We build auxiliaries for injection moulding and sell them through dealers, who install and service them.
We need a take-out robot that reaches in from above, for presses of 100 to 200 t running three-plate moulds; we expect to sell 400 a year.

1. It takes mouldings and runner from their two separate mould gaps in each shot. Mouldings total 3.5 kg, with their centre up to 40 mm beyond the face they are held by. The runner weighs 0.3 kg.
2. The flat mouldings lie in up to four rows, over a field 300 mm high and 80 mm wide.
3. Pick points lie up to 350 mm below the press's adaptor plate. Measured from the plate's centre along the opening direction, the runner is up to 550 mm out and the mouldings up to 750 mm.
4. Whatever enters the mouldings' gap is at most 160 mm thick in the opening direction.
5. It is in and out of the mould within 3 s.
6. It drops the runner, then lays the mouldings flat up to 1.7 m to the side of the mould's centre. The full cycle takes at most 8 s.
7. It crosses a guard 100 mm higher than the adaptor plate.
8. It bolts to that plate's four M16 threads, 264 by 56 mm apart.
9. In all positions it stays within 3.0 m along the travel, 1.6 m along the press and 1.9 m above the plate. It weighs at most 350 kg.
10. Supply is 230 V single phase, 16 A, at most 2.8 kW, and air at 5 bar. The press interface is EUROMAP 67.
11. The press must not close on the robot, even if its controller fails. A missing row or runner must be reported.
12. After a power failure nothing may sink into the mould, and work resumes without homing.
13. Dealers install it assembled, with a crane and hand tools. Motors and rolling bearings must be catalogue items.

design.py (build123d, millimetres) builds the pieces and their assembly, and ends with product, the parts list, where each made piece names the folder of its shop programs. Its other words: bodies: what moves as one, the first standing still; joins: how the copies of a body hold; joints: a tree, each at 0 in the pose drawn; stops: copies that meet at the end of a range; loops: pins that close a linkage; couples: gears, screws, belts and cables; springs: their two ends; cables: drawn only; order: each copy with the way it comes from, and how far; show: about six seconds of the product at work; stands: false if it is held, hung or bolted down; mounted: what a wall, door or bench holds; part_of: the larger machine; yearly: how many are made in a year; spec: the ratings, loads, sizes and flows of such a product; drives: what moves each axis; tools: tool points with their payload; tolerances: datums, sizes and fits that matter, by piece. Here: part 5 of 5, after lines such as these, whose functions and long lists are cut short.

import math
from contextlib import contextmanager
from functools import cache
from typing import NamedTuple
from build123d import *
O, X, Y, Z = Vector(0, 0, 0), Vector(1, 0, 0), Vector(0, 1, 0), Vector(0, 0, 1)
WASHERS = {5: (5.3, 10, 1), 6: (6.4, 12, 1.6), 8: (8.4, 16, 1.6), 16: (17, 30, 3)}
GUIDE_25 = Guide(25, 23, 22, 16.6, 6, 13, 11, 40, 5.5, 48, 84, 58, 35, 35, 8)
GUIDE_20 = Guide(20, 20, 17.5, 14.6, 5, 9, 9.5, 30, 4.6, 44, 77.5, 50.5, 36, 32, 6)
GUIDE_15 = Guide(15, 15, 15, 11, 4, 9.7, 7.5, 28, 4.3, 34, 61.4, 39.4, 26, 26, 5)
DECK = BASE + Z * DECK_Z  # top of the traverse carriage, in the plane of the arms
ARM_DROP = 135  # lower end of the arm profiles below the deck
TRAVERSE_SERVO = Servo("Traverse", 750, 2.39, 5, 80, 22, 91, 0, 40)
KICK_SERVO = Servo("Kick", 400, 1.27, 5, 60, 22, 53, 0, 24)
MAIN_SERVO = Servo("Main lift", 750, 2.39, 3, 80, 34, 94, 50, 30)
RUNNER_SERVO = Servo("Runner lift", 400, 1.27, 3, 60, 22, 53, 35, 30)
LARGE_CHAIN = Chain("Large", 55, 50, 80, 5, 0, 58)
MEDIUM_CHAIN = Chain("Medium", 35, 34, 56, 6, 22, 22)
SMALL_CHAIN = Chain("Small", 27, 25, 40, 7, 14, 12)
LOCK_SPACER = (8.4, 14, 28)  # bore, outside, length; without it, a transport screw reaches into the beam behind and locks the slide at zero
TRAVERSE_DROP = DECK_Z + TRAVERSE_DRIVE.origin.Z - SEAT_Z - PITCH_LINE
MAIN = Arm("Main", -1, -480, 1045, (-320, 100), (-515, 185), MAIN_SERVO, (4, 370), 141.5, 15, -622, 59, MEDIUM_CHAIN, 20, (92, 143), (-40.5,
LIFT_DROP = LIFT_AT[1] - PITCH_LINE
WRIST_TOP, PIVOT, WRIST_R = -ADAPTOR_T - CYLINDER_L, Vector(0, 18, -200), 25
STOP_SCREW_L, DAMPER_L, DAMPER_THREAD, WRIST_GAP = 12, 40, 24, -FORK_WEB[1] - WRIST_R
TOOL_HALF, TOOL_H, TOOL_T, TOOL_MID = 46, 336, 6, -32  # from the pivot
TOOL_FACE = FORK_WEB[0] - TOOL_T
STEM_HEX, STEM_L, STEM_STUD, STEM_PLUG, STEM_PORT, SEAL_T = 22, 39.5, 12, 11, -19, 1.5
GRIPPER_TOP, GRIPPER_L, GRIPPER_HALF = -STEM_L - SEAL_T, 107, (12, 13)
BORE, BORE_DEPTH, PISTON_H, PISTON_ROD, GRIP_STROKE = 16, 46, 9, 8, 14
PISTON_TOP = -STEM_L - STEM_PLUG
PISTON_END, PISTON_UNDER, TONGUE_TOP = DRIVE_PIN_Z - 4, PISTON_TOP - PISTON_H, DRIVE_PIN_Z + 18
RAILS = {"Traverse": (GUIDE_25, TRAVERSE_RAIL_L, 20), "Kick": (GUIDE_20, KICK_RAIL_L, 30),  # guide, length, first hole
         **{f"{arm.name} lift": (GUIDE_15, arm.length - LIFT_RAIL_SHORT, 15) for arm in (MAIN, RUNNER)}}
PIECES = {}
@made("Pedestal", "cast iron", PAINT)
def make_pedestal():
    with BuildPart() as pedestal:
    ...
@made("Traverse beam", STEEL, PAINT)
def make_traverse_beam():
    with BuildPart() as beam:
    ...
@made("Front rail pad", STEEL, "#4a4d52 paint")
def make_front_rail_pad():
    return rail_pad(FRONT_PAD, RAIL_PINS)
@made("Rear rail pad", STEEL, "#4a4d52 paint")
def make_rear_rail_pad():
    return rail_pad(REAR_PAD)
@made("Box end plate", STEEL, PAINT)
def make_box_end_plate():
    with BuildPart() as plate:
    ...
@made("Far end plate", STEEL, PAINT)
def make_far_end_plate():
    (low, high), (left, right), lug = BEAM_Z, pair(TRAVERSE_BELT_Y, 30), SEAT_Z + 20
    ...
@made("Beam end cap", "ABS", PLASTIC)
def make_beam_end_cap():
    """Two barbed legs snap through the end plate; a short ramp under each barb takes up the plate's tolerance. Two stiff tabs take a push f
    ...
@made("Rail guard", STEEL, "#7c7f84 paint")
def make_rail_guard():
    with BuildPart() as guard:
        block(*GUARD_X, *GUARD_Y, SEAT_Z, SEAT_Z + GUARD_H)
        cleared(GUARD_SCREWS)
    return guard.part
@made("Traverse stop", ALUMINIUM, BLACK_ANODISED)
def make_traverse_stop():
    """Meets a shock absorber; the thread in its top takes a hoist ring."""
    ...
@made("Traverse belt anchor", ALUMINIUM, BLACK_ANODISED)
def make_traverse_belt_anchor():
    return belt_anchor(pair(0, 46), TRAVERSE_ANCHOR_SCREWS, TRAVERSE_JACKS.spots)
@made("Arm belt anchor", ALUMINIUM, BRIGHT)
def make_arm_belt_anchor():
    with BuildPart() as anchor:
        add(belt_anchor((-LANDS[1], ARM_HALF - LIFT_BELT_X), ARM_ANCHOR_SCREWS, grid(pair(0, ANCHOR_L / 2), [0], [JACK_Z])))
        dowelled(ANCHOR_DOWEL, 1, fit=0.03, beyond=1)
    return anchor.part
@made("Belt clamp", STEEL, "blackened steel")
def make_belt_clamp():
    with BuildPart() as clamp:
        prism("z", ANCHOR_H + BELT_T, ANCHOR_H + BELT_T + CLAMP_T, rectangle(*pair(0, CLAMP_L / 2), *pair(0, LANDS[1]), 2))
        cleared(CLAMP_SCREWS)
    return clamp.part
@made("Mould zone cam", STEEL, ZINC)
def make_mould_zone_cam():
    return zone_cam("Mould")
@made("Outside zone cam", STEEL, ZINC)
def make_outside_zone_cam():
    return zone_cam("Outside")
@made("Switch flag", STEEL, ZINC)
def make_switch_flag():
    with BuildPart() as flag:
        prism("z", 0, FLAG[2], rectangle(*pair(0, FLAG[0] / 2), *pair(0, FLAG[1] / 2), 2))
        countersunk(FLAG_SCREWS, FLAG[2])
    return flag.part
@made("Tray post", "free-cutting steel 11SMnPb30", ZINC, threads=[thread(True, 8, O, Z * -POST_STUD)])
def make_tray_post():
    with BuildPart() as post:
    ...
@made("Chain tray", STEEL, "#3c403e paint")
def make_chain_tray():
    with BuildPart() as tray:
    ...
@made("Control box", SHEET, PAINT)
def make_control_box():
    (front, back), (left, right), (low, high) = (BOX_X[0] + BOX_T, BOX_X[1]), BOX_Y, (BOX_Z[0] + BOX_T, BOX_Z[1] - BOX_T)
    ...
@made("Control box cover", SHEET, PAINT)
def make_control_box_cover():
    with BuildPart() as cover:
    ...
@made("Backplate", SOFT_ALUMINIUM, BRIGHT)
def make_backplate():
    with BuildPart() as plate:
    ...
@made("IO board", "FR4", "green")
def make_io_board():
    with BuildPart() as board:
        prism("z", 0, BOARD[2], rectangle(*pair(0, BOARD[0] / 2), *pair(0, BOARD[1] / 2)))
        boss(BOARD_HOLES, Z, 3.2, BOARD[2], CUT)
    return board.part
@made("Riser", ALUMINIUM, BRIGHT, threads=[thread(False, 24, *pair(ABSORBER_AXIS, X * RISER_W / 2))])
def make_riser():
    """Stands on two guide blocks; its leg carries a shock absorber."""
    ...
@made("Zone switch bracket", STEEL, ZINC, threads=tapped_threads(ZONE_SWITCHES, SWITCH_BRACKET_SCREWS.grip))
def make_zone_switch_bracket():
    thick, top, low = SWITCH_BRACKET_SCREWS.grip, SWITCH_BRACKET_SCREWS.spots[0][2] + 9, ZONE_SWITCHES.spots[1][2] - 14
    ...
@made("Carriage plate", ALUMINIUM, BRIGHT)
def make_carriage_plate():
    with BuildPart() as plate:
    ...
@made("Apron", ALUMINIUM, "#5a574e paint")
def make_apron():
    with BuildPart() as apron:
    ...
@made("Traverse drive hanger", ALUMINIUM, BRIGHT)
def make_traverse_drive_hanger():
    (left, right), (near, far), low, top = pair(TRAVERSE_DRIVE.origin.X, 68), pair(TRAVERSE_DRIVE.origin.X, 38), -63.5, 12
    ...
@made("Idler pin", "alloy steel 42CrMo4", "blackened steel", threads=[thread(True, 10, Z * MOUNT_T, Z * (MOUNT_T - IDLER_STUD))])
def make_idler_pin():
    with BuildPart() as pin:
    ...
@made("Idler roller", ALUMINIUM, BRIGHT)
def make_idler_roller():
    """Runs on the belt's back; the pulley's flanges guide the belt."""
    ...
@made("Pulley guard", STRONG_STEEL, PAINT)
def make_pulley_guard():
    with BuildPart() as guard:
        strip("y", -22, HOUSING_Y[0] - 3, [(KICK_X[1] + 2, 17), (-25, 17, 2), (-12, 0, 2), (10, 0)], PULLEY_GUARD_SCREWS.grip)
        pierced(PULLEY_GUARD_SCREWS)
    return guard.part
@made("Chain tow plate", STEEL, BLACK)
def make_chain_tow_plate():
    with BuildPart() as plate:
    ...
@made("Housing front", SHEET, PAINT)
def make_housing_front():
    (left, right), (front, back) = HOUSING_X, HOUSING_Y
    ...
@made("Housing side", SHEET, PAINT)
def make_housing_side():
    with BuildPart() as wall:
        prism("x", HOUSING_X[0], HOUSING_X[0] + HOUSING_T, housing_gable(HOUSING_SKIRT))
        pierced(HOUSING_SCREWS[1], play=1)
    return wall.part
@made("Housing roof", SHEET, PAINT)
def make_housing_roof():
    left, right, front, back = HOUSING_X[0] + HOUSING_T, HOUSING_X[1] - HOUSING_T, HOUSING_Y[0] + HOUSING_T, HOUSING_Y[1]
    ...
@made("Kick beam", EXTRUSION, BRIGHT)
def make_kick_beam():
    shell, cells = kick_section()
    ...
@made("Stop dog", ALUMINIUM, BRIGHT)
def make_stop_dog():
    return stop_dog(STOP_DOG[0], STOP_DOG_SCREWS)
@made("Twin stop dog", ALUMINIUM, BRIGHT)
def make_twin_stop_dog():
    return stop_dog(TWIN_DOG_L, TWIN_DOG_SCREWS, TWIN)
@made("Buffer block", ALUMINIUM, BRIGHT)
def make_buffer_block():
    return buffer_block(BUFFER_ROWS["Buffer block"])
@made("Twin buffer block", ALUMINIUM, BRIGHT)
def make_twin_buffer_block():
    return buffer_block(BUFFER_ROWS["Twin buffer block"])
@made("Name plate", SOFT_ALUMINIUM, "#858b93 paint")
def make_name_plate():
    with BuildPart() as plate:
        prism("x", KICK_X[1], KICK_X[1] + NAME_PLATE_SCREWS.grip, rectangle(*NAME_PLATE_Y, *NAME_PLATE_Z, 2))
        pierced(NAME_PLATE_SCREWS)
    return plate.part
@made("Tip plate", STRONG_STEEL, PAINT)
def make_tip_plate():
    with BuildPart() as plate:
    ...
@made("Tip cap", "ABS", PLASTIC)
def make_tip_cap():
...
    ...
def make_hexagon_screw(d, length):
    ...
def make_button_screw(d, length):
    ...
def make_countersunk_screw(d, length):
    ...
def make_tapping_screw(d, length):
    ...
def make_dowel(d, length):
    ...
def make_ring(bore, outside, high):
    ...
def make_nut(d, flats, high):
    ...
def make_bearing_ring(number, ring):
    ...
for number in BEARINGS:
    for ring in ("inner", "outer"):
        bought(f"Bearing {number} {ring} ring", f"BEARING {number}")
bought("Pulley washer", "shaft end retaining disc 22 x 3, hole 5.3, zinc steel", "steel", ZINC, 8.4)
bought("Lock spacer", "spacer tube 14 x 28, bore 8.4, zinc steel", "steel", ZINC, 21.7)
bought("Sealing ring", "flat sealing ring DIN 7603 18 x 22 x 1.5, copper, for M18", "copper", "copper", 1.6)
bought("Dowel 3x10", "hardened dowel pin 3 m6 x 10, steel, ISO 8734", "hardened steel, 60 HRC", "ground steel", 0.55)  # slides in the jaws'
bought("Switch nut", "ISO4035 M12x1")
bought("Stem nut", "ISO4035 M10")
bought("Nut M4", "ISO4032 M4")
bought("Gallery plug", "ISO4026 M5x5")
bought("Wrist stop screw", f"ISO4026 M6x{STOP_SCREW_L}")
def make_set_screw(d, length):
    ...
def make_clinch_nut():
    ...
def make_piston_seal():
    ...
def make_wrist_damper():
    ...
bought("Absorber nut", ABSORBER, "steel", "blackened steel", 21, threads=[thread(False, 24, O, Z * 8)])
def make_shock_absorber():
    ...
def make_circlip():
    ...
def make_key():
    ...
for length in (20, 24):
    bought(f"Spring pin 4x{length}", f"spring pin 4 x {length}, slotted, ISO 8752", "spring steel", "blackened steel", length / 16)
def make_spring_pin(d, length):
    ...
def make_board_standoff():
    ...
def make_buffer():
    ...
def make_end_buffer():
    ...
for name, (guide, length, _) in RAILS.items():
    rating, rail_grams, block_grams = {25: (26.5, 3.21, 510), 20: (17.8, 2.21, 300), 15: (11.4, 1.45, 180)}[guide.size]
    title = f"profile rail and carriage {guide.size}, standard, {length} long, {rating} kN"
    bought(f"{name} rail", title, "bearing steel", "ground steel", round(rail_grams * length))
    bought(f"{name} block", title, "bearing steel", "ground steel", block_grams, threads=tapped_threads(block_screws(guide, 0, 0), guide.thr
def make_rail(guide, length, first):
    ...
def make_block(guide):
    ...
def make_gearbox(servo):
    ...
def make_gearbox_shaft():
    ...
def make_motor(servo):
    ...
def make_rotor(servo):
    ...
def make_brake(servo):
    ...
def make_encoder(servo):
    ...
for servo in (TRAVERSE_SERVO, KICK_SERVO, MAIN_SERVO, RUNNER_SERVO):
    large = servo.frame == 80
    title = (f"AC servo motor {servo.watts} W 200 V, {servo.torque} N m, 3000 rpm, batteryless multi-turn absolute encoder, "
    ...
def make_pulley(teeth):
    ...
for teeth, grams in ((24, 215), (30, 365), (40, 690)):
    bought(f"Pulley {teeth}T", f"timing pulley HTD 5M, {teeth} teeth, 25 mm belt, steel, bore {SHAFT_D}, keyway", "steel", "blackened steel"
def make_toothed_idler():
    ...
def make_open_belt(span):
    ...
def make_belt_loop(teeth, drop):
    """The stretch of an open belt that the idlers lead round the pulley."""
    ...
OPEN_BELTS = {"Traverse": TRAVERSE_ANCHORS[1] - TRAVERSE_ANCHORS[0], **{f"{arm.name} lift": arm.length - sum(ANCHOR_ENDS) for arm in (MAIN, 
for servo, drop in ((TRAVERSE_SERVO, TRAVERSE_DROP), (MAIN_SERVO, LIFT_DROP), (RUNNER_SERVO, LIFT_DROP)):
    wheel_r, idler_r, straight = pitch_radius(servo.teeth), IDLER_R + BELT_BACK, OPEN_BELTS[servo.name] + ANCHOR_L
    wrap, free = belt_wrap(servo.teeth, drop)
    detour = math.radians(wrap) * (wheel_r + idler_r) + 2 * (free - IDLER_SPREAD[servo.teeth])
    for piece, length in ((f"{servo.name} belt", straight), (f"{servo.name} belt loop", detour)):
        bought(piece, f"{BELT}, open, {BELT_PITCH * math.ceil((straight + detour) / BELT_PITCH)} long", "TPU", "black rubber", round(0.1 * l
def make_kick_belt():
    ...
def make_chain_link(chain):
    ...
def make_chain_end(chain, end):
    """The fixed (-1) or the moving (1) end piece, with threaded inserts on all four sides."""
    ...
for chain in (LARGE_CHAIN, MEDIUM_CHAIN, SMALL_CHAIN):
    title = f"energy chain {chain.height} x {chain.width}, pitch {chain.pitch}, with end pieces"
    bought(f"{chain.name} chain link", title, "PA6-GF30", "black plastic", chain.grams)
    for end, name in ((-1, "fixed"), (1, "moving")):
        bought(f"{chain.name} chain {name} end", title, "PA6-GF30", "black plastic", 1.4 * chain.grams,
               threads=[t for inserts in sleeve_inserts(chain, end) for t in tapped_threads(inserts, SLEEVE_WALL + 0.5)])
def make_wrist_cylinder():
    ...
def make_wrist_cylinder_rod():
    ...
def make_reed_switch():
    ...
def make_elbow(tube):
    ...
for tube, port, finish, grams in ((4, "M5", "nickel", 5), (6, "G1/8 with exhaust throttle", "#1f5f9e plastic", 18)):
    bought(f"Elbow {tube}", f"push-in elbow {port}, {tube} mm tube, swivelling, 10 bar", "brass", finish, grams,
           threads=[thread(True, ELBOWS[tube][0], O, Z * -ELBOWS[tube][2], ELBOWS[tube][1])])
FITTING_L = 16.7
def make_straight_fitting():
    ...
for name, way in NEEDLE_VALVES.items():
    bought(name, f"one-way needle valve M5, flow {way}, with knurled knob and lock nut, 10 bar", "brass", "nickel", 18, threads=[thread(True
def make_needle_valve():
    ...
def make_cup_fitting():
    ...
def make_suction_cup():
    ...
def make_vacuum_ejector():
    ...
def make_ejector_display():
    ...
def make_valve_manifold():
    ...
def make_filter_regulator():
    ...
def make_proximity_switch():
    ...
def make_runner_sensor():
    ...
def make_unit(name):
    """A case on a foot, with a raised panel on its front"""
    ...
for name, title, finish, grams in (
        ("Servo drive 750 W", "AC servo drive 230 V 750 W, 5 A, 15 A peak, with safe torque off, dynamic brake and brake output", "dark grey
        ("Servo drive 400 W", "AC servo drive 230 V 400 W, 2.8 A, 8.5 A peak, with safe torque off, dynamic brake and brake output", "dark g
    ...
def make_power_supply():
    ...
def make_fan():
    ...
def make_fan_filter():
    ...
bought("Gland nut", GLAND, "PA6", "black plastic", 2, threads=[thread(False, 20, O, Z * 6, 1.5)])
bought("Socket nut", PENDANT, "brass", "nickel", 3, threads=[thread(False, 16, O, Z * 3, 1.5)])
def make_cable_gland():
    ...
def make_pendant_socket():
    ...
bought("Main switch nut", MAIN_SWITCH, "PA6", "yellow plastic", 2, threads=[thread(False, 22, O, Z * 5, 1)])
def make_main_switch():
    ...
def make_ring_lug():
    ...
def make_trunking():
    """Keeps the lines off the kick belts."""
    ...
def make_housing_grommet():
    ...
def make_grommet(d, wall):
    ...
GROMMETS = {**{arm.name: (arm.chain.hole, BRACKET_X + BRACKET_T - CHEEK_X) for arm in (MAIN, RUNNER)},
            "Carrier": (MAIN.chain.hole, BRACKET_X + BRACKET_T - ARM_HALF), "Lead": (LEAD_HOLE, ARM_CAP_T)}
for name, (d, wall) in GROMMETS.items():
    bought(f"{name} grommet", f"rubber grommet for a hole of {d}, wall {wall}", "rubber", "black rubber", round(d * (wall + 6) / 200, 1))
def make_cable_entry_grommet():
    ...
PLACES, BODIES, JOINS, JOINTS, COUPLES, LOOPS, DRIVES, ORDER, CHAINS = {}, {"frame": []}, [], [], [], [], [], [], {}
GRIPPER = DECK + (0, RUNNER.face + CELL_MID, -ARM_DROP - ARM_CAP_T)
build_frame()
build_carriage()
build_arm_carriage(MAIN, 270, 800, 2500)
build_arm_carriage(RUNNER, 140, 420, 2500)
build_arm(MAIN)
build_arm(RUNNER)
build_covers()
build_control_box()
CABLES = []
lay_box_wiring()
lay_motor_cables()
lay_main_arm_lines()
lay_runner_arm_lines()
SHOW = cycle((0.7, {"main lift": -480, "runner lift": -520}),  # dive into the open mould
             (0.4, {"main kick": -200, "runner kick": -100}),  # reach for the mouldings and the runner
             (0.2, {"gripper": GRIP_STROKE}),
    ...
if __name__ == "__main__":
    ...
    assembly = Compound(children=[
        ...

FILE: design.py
        *[place * make_kick_duct() for place in PLACES["Kick duct"]],  # Kick duct
        *[place * make_main_saddle() for place in PLACES["Main saddle"]],  # Main saddle
        *[place * make_runner_saddle() for place in PLACES["Runner saddle"]],  # Runner saddle
        *[place * make_guide_cheek() for place in PLACES["Guide cheek"]],  # Guide cheek
        *[place * make_lift_drive_plate() for place in PLACES["Lift drive plate"]],  # Lift drive plate
        *[place * make_tow_arm() for place in PLACES["Tow arm"]],  # Tow arm
        *[place * make_belt_block() for place in PLACES["Belt block"]],  # Belt block
        *[place * make_belt_grip() for place in PLACES["Belt grip"]],  # Belt grip
        *[place * make_chain_shelf() for place in PLACES["Chain shelf"]],  # Chain shelf
        *[place * make_main_cover() for place in PLACES["Main cover"]],  # Main cover
        *[place * make_runner_cover() for place in PLACES["Runner cover"]],  # Runner cover
        *[place * make_main_chain_bracket() for place in PLACES["Main chain bracket"]],  # Main chain bracket
        *[place * make_runner_chain_bracket() for place in PLACES["Runner chain bracket"]],  # Runner chain bracket
        *[place * make_main_bracket_shim() for place in PLACES["Main bracket shim"]],  # Main bracket shim
        *[place * make_runner_bracket_shim() for place in PLACES["Runner bracket shim"]],  # Runner bracket shim
        *[place * make_main_chain_carrier() for place in PLACES["Main chain carrier"]],  # Main chain carrier
        *[place * make_runner_chain_carrier() for place in PLACES["Runner chain carrier"]],  # Runner chain carrier
        *[place * make_main_arm() for place in PLACES["Main arm"]],  # Main arm
        *[place * make_slot_cover() for place in PLACES["Slot cover"]],  # Slot cover
        *[place * make_runner_arm() for place in PLACES["Runner arm"]],  # Runner arm
        *[place * make_arm_top_cap() for place in PLACES["Arm top cap"]],  # Arm top cap
        *[place * make_wrist_adaptor() for place in PLACES["Wrist adaptor"]],  # Wrist adaptor
        *[place * make_wrist_housing() for place in PLACES["Wrist housing"]],  # Wrist housing
        *[place * make_wrist_rack() for place in PLACES["Wrist rack"]],  # Wrist rack
        *[place * make_wrist_pinion() for place in PLACES["Wrist pinion"]],  # Wrist pinion
        *[place * make_wrist_shaft() for place in PLACES["Wrist shaft"]],  # Wrist shaft
        *[place * make_wrist_spacer() for place in PLACES["Wrist spacer"]],  # Wrist spacer
        *[place * make_flip_bracket() for place in PLACES["Flip bracket"]],  # Flip bracket
        *[place * make_tool_plate() for place in PLACES["Tool plate"]],  # Tool plate
        *[place * make_cup_holder() for place in PLACES["Cup holder"]],  # Cup holder
        *[place * make_gripper_foot_plate() for place in PLACES["Gripper foot plate"]],  # Gripper foot plate
        *[place * make_gripper_stem() for place in PLACES["Gripper stem"]],  # Gripper stem
        *[place * make_gripper_body() for place in PLACES["Gripper body"]],  # Gripper body
        *[place * make_gripper_piston() for place in PLACES["Gripper piston"]],  # Gripper piston
        *[place * make_gripper_jaw() for place in PLACES["Gripper jaw"]],  # Gripper jaw
        *[place * make_gripper_spring() for place in PLACES["Gripper spring"]],  # Gripper spring
        *[place * make_bearing_ring(6000, "inner") for place in PLACES["Bearing 6000 inner ring"]],  # Bearing 6000 inner ring
        *[place * make_bearing_ring(6000, "outer") for place in PLACES["Bearing 6000 outer ring"]],  # Bearing 6000 outer ring
        *[place * make_bearing_ring(6801, "inner") for place in PLACES["Bearing 6801 inner ring"]],  # Bearing 6801 inner ring
        *[place * make_bearing_ring(6801, "outer") for place in PLACES["Bearing 6801 outer ring"]],  # Bearing 6801 outer ring
        *[place * make_ring(5.3, 22, 3) for place in PLACES["Pulley washer"]],  # Pulley washer
        *[place * make_ring(*LOCK_SPACER) for place in PLACES["Lock spacer"]],  # Lock spacer
        *[place * make_ring(18.2, 22, SEAL_T) for place in PLACES["Sealing ring"]],  # Sealing ring
        *[place * make_nut(12, 18, 6) for place in PLACES["Switch nut"]],  # Switch nut
        *[place * make_nut(10, 16, 5) for place in PLACES["Stem nut"]],  # Stem nut
        *[place * make_nut(4, 7, 3.2) for place in PLACES["Nut M4"]],  # Nut M4
        *[place * make_set_screw(6, STOP_SCREW_L) for place in PLACES["Wrist stop screw"]],  # Wrist stop screw
        *[place * make_clinch_nut() for place in PLACES["Clinch nut"]],  # Clinch nut
        *[place * make_set_screw(5, 5) for place in PLACES["Gallery plug"]],  # Gallery plug
        *[place * make_piston_seal() for place in PLACES["Piston seal"]],  # Piston seal
        *[place * make_wrist_damper() for place in PLACES["Wrist damper"]],  # Wrist damper
        *[place * make_shock_absorber() for place in PLACES["Shock absorber"]],  # Shock absorber
        *[place * make_nut(24, 30, 8) for place in PLACES["Absorber nut"]],  # Absorber nut
        *[place * make_circlip() for place in PLACES["Circlip"]],  # Circlip
        *[place * make_key() for place in PLACES["Key"]],  # Key
        *[place * make_spring_pin(4, 20) for place in PLACES["Spring pin 4x20"]],  # Spring pin 4x20
        *[place * make_spring_pin(4, 24) for place in PLACES["Spring pin 4x24"]],  # Spring pin 4x24
        *[place * make_board_standoff() for place in PLACES["Board standoff"]],  # Board standoff
        *[place * make_buffer() for place in PLACES["Buffer"]],  # Buffer
        *[place * make_end_buffer() for place in PLACES["End buffer"]],  # End buffer
        *[place * make_rail(*RAILS["Traverse"]) for place in PLACES["Traverse rail"]],  # Traverse rail
        *[place * make_block(GUIDE_25) for place in PLACES["Traverse block"]],  # Traverse block
        *[place * make_rail(*RAILS["Kick"]) for place in PLACES["Kick rail"]],  # Kick rail
        *[place * make_block(GUIDE_20) for place in PLACES["Kick block"]],  # Kick block
        *[place * make_rail(*RAILS["Main lift"]) for place in PLACES["Main lift rail"]],  # Main lift rail
        *[place * make_block(GUIDE_15) for place in PLACES["Main lift block"]],  # Main lift block
        *[place * make_rail(*RAILS["Runner lift"]) for place in PLACES["Runner lift rail"]],  # Runner lift rail
        *[place * make_block(GUIDE_15) for place in PLACES["Runner lift block"]],  # Runner lift block
        *[place * make_gearbox(TRAVERSE_SERVO) for place in PLACES["Traverse gearbox"]],  # Traverse gearbox
        *[place * make_gearbox_shaft() for place in PLACES["Traverse gearbox shaft"]],  # Traverse gearbox shaft
        *[place * make_motor(TRAVERSE_SERVO) for place in PLACES["Traverse motor"]],  # Traverse motor
        *[place * make_rotor(TRAVERSE_SERVO) for place in PLACES["Traverse rotor"]],  # Traverse rotor
        *[place * make_encoder(TRAVERSE_SERVO) for place in PLACES["Traverse encoder"]],  # Traverse encoder
        *[place * make_gearbox(KICK_SERVO) for place in PLACES["Kick gearbox"]],  # Kick gearbox
        *[place * make_gearbox_shaft() for place in PLACES["Kick gearbox shaft"]],  # Kick gearbox shaft
        *[place * make_motor(KICK_SERVO) for place in PLACES["Kick motor"]],  # Kick motor
        *[place * make_rotor(KICK_SERVO) for place in PLACES["Kick rotor"]],  # Kick rotor
        *[place * make_encoder(KICK_SERVO) for place in PLACES["Kick encoder"]],  # Kick encoder
        *[place * make_gearbox(MAIN_SERVO) for place in PLACES["Main lift gearbox"]],  # Main lift gearbox
        *[place * make_gearbox_shaft() for place in PLACES["Main lift gearbox shaft"]],  # Main lift gearbox shaft
        *[place * make_motor(MAIN_SERVO) for place in PLACES["Main lift motor"]],  # Main lift motor
        *[place * make_rotor(MAIN_SERVO) for place in PLACES["Main lift rotor"]],  # Main lift rotor
        *[place * make_encoder(MAIN_SERVO) for place in PLACES["Main lift encoder"]],  # Main lift encoder
        *[place * make_brake(MAIN_SERVO) for place in PLACES["Main lift brake"]],  # Main lift brake
        *[place * make_gearbox(RUNNER_SERVO) for place in PLACES["Runner lift gearbox"]],  # Runner lift gearbox
        *[place * make_gearbox_shaft() for place in PLACES["Runner lift gearbox shaft"]],  # Runner lift gearbox shaft
        *[place * make_motor(RUNNER_SERVO) for place in PLACES["Runner lift motor"]],  # Runner lift motor
        *[place * make_rotor(RUNNER_SERVO) for place in PLACES["Runner lift rotor"]],  # Runner lift rotor
        *[place * make_encoder(RUNNER_SERVO) for place in PLACES["Runner lift encoder"]],  # Runner lift encoder
        *[place * make_brake(RUNNER_SERVO) for place in PLACES["Runner lift brake"]],  # Runner lift brake
        *[place * make_pulley(24) for place in PLACES["Pulley 24T"]],  # Pulley 24T
        *[place * make_pulley(30) for place in PLACES["Pulley 30T"]],  # Pulley 30T
        *[place * make_pulley(40) for place in PLACES["Pulley 40T"]],  # Pulley 40T
        *[place * make_toothed_idler() for place in PLACES["Toothed idler"]],  # Toothed idler
        *[place * make_open_belt(OPEN_BELTS["Traverse"]) for place in PLACES["Traverse belt"]],  # Traverse belt
        *[place * make_belt_loop(TRAVERSE_SERVO.teeth, TRAVERSE_DROP) for place in PLACES["Traverse belt loop"]],  # Traverse belt loop
        *[place * make_open_belt(OPEN_BELTS["Main lift"]) for place in PLACES["Main lift belt"]],  # Main lift belt
        *[place * make_belt_loop(MAIN_SERVO.teeth, LIFT_DROP) for place in PLACES["Main lift belt loop"]],  # Main lift belt loop
        *[place * make_open_belt(OPEN_BELTS["Runner lift"]) for place in PLACES["Runner lift belt"]],  # Runner lift belt
        *[place * make_belt_loop(RUNNER_SERVO.teeth, LIFT_DROP) for place in PLACES["Runner lift belt loop"]],  # Runner lift belt loop
        *[place * make_kick_belt() for place in PLACES["Kick belt"]],  # Kick belt
        *[place * make_chain_link(LARGE_CHAIN) for place in PLACES["Large chain link"]],  # Large chain link
        *[place * make_chain_end(LARGE_CHAIN, -1) for place in PLACES["Large chain fixed end"]],  # Large chain fixed end
        *[place * make_chain_end(LARGE_CHAIN, 1) for place in PLACES["Large chain moving end"]],  # Large chain moving end
        *[place * make_chain_link(MEDIUM_CHAIN) for place in PLACES["Medium chain link"]],  # Medium chain link
        *[place * make_chain_end(MEDIUM_CHAIN, -1) for place in PLACES["Medium chain fixed end"]],  # Medium chain fixed end
        *[place * make_chain_end(MEDIUM_CHAIN, 1) for place in PLACES["Medium chain moving end"]],  # Medium chain moving end
        *[place * make_chain_link(SMALL_CHAIN) for place in PLACES["Small chain link"]],  # Small chain link
        *[place * make_chain_end(SMALL_CHAIN, -1) for place in PLACES["Small chain fixed end"]],  # Small chain fixed end
        *[place * make_chain_end(SMALL_CHAIN, 1) for place in PLACES["Small chain moving end"]],  # Small chain moving end
        *[place * make_wrist_cylinder() for place in PLACES["Wrist cylinder"]],  # Wrist cylinder
        *[place * make_wrist_cylinder_rod() for place in PLACES["Wrist cylinder rod"]],  # Wrist cylinder rod
        *[place * make_reed_switch() for place in PLACES["Reed switch"]],  # Reed switch
        *[place * make_elbow(4) for place in PLACES["Elbow 4"]],  # Elbow 4
        *[place * make_elbow(6) for place in PLACES["Elbow 6"]],  # Elbow 6
        *[place * make_straight_fitting() for place in PLACES["Straight fitting"]],  # Straight fitting
        *[place * make_needle_valve() for place in PLACES["Needle valve"]],  # Needle valve
        *[place * make_needle_valve() for place in PLACES["Exhaust needle valve"]],  # Exhaust needle valve
        *[place * make_cup_fitting() for place in PLACES["Cup fitting"]],  # Cup fitting
        *[place * make_suction_cup() for place in PLACES["Suction cup"]],  # Suction cup
        *[place * make_vacuum_ejector() for place in PLACES["Vacuum ejector"]],  # Vacuum ejector
        *[place * make_ejector_display() for place in PLACES["Ejector display"]],  # Ejector display
        *[place * make_valve_manifold() for place in PLACES["Valve manifold"]],  # Valve manifold
        *[place * make_filter_regulator() for place in PLACES["Filter regulator"]],  # Filter regulator
        *[place * make_proximity_switch() for place in PLACES["Proximity switch"]],  # Proximity switch
        *[place * make_runner_sensor() for place in PLACES["Runner sensor"]],  # Runner sensor
        *[place * make_unit("Servo drive 750 W") for place in PLACES["Servo drive 750 W"]],  # Servo drive 750 W
        *[place * make_unit("Servo drive 400 W") for place in PLACES["Servo drive 400 W"]],  # Servo drive 400 W
        *[place * make_unit("Motion controller") for place in PLACES["Motion controller"]],  # Motion controller
        *[place * make_unit("Braking resistor") for place in PLACES["Braking resistor"]],  # Braking resistor
        *[place * make_unit("Mains filter") for place in PLACES["Mains filter"]],  # Mains filter
        *[place * make_unit("Circuit breaker") for place in PLACES["Circuit breaker"]],  # Circuit breaker
        *[place * make_unit("Contactor") for place in PLACES["Contactor"]],  # Contactor
        *[place * make_unit("Safety relay") for place in PLACES["Safety relay"]],  # Safety relay
        *[place * make_unit("Zone relays") for place in PLACES["Zone relays"]],  # Zone relays
        *[place * make_unit("Interface relays") for place in PLACES["Interface relays"]],  # Interface relays
        *[place * make_unit("Terminal row") for place in PLACES["Terminal row"]],  # Terminal row
        *[place * make_power_supply() for place in PLACES["Power supply"]],  # Power supply
        *[place * make_fan() for place in PLACES["Fan"]],  # Fan
        *[place * make_fan_filter() for place in PLACES["Fan filter"]],  # Fan filter
        *[place * make_nut(20, 26, 6) for place in PLACES["Gland nut"]],  # Gland nut
        *[place * make_nut(16, 19, 3) for place in PLACES["Socket nut"]],  # Socket nut
        *[place * make_cable_gland() for place in PLACES["Cable gland"]],  # Cable gland
        *[place * make_pendant_socket() for place in PLACES["Pendant socket"]],  # Pendant socket
        *[place * make_nut(22, 28, 5) for place in PLACES["Main switch nut"]],  # Main switch nut
        *[place * make_main_switch() for place in PLACES["Main switch"]],  # Main switch
        *[place * make_ring_lug() for place in PLACES["Ring lug"]],  # Ring lug
        *[place * make_trunking() for place in PLACES["Trunking"]],  # Trunking
        *[place * make_housing_grommet() for place in PLACES["Housing grommet"]],  # Housing grommet
        *[place * make_grommet(*GROMMETS["Main"]) for place in PLACES["Main grommet"]],  # Main grommet
        *[place * make_grommet(*GROMMETS["Runner"]) for place in PLACES["Runner grommet"]],  # Runner grommet
        *[place * make_grommet(*GROMMETS["Carrier"]) for place in PLACES["Carrier grommet"]],  # Carrier grommet
        *[place * make_grommet(*GROMMETS["Lead"]) for place in PLACES["Lead grommet"]],  # Lead grommet
        *[place * make_cable_entry_grommet() for place in PLACES["Cable entry grommet"]],  # Cable entry grommet
        *[place * make_ring(*WASHERS[16]) for place in PLACES["Washer M16"]],  # Washer M16
        *[place * make_ring(*WASHERS[8]) for place in PLACES["Washer M8"]],  # Washer M8
        *[place * make_cap_screw(8, 30) for place in PLACES["Cap screw M8x30"]],  # Cap screw M8x30
        *[place * make_dowel(10, 24) for place in PLACES["Dowel 10x24"]],  # Dowel 10x24
        *[place * make_cap_screw(5, 20) for place in PLACES["Cap screw M5x20"]],  # Cap screw M5x20
        *[place * make_cap_screw(5, 25) for place in PLACES["Cap screw M5x25"]],  # Cap screw M5x25
        *[place * make_cap_screw(4, 12) for place in PLACES["Cap screw M4x12"]],  # Cap screw M4x12
        *[place * make_cap_screw(8, 40) for place in PLACES["Cap screw M8x40"]],  # Cap screw M8x40
        *[place * make_countersunk_screw(4, 10) for place in PLACES["Countersunk screw M4x10"]],  # Countersunk screw M4x10
        *[place * make_cap_screw(5, 12) for place in PLACES["Cap screw M5x12"]],  # Cap screw M5x12
        *[place * make_cap_screw(6, 12) for place in PLACES["Cap screw M6x12"]],  # Cap screw M6x12
        *[place * make_button_screw(4, 8) for place in PLACES["Button screw M4x8"]],  # Button screw M4x8
        *[place * make_cap_screw(5, 16) for place in PLACES["Cap screw M5x16"]],  # Cap screw M5x16
        *[place * make_cap_screw(8, 25) for place in PLACES["Cap screw M8x25"]],  # Cap screw M8x25
        *[place * make_button_screw(4, 10) for place in PLACES["Button screw M4x10"]],  # Button screw M4x10
        *[place * make_cap_screw(6, 16) for place in PLACES["Cap screw M6x16"]],  # Cap screw M6x16
        *[place * make_cap_screw(6, 25) for place in PLACES["Cap screw M6x25"]],  # Cap screw M6x25
        *[place * make_dowel(6, 28) for place in PLACES["Dowel 6x28"]],  # Dowel 6x28
        *[place * make_button_screw(3, 6) for place in PLACES["Button screw M3x6"]],  # Button screw M3x6
        *[place * make_cap_screw(4, 30) for place in PLACES["Cap screw M4x30"]],  # Cap screw M4x30
        *[place * make_cap_screw(6, 35) for place in PLACES["Cap screw M6x35"]],  # Cap screw M6x35
        *[place * make_dowel(6, 16) for place in PLACES["Dowel 6x16"]],  # Dowel 6x16
        *[place * make_cap_screw(6, 20) for place in PLACES["Cap screw M6x20"]],  # Cap screw M6x20
        *[place * make_cap_screw(4, 16) for place in PLACES["Cap screw M4x16"]],  # Cap screw M4x16
        *[place * make_button_screw(4, 12) for place in PLACES["Button screw M4x12"]],  # Button screw M4x12
        *[place * make_cap_screw(4, 20) for place in PLACES["Cap screw M4x20"]],  # Cap screw M4x20
        *[place * make_cap_screw(5, 110) for place in PLACES["Cap screw M5x110"]],  # Cap screw M5x110
        *[place * make_button_screw(6, 16) for place in PLACES["Button screw M6x16"]],  # Button screw M6x16
        *[place * make_button_screw(6, 12) for place in PLACES["Button screw M6x12"]],  # Button screw M6x12
        *[place * make_button_screw(4, 6) for place in PLACES["Button screw M4x6"]],  # Button screw M4x6
        *[place * make_dowel(3, 24) for place in PLACES["Dowel 3x24"]],  # Dowel 3x24
        *[place * make_dowel(3, 10) for place in PLACES["Dowel 3x10"]],  # Dowel 3x10
        *[place * make_cap_screw(3, 12) for place in PLACES["Cap screw M3x12"]],  # Cap screw M3x12
        *[place * make_countersunk_screw(3, 8) for place in PLACES["Countersunk screw M3x8"]],  # Countersunk screw M3x8
        *[place * make_cap_screw(4, 8) for place in PLACES["Cap screw M4x8"]],  # Cap screw M4x8
        *[place * make_cap_screw(8, 16) for place in PLACES["Cap screw M8x16"]],  # Cap screw M8x16
        *[place * make_cap_screw(4, 35) for place in PLACES["Cap screw M4x35"]],  # Cap screw M4x35
        *[place * make_ring(*WASHERS[5]) for place in PLACES["Washer M5"]],  # Washer M5
        *[place * make_countersunk_screw(4, 20) for place in PLACES["Countersunk screw M4x20"]],  # Countersunk screw M4x20
        *[place * make_ring(*WASHERS[6]) for place in PLACES["Washer M6"]],  # Washer M6
        *[place * make_cap_screw(6, 30) for place in PLACES["Cap screw M6x30"]],  # Cap screw M6x30
        *[place * make_tapping_screw(2.9, 13) for place in PLACES["Tapping screw 2.9x13"]],  # Tapping screw 2.9x13
        *[place * make_dowel(6, 12) for place in PLACES["Dowel 6x12"]],  # Dowel 6x12
        *[place * make_button_screw(3, 8) for place in PLACES["Button screw M3x8"]],  # Button screw M3x8
        *[place * make_dowel(4, 8) for place in PLACES["Dowel 4x8"]],  # Dowel 4x8
        *[place * make_cap_screw(5, 30) for place in PLACES["Cap screw M5x30"]],  # Cap screw M5x30
        *[place * make_hexagon_screw(16, 45) for place in PLACES["Hexagon screw M16x45"]],  # Hexagon screw M16x45
    ])

product = {
    "name": "Injection moulding take-out robot",
    "yearly": 400,

    "pieces": PIECES,
    "bodies": BODIES,
    "joins": JOINS,
    # The slides' ranges are the controller's; shock absorbers (traverse) and buffers on dogs (kicks, lifts) lie just beyond.
    # The encoders keep every position without power. The controller limits a loaded arm to 1 g.
    "joints": JOINTS,
    "loops": LOOPS,
    # Belt pretension, so that the slack side stays taut at peak force: traverse 900 N, kicks 780 N, main lift 720 N, runner lift 380 N.
    "couples": COUPLES,
    "drives": DRIVES,
    "stops": [{"joint": "wrist", "at": 0, "between": ["Flip bracket-1", "Wrist stop screw-1"]},  # at 90 degrees the cylinder runs home on its air cushion
              {"joint": "gripper", "at": 0, "between": ["Gripper piston-1", "Gripper stem-1"]}],
    "springs": [{"copy": "Gripper spring-1", "from": ["runner arm", list(GRIPPER + Z * (GRIPPER_TOP - BORE_DEPTH))],
                 "to": ["piston", list(GRIPPER + Z * PISTON_UNDER)]}],
    "tools": [{"on": "Tool plate-1", "at": list(DECK + PIVOT + (0, MAIN.face + TOOL_FACE, TOOL_MID - ARM_DROP)), "payload_kg": 3.5},
              {"on": "Gripper body-1", "at": list(GRIPPER + Z * (GRIPPER_TOP - GRIPPER_L)), "payload_kg": 0.3}],
    # Supply: 230 V single phase, 16 A, by the mains gland to the main switch, the circuit breaker and the mains filter.
    # Earth passes switch and breaker unbroken to the terminal row; from there beam, box and cover each have a wire, and each motor a core of its cable.
    # 230 V rail, 13 A: contactor, then two 750 W drives (traverse, main lift; 15 A peak) and three 400 W drives (kicks, runner lift; 8.5 A peak).
    # 24 V rail, 4.5 A, from the power supply: controller 0.4 A, two brakes 0.8 A, contactor, relays, pendant and fan 1 A, two I/O boards with their loads 0.9 A.
    # Each motor has one hybrid cable (4 x 0.75 mm2, brake pair, encoder pair) from its own drive, which also reads its encoder and switches its brake.
    # One cable joins the terminal rows of box and carriage: 24 V, RS-485, and a core for each zone and arm-up switch.
    # Carriage I/O board. Inputs: two zone switches, two arm-up switches, two wrist reed switches, the runner sensor and four vacuum switches.
    #   Outputs: two wrist solenoids, the gripper solenoid and four ejectors.
    # Box I/O board: twelve signals from the press and seven to it (EUROMAP 67 without core pullers), through the interface relays and the second gland.
    # "Mould area free" is wired through the zone relays, not the controller: both arms up, or the carriage on the outside cam.
    # The traverse drive has torque only through the same relays: both arms up, or the carriage on the mould cam. Without it, the drive shorts its motor's windings.
    # Pendant socket: 24 V from the terminal row, data to the controller, stop button and enabling switch (two channels each) to the safety relay.
    # Stop, category 1: the stop button, the press's stop loop or the fence's door opens the safety relay. Its instant contacts make the drives
    #   brake at peak force (0.25 s at most); 0.5 s later it drops the contactor and sets safe torque off, and both lift brakes close.
    #   If the mains fail, the lift brakes close at once and the drives short their motors' windings.
    # Air, 5 bar: filter regulator, valve manifold (wrist, gripper), ejectors (one for each row of cups).
    "cables": CABLES,
    "order": ORDER,
    "show": SHOW,
    "stands": False,
    "mounted": ["Pedestal-1"],
    "part_of": "injection moulding machine",
    # The dowel holes of these pairs are reamed together once they are aligned; the programs ream each piece alone
    "tolerances": {"together": [["Pedestal", "Traverse beam"], ["Carriage plate", "Kick beam"]]},
    "spec": {"grams": 280000, "volts": 230, "watts": 2800,
             "flows": [{"of": "air", "bar": 5, "in": list(GRIPPER + Z * (STEM_STUD + FITTING_L - 1)), "out": list(GRIPPER + Z * (PISTON_TOP + 0.5))}]},
}
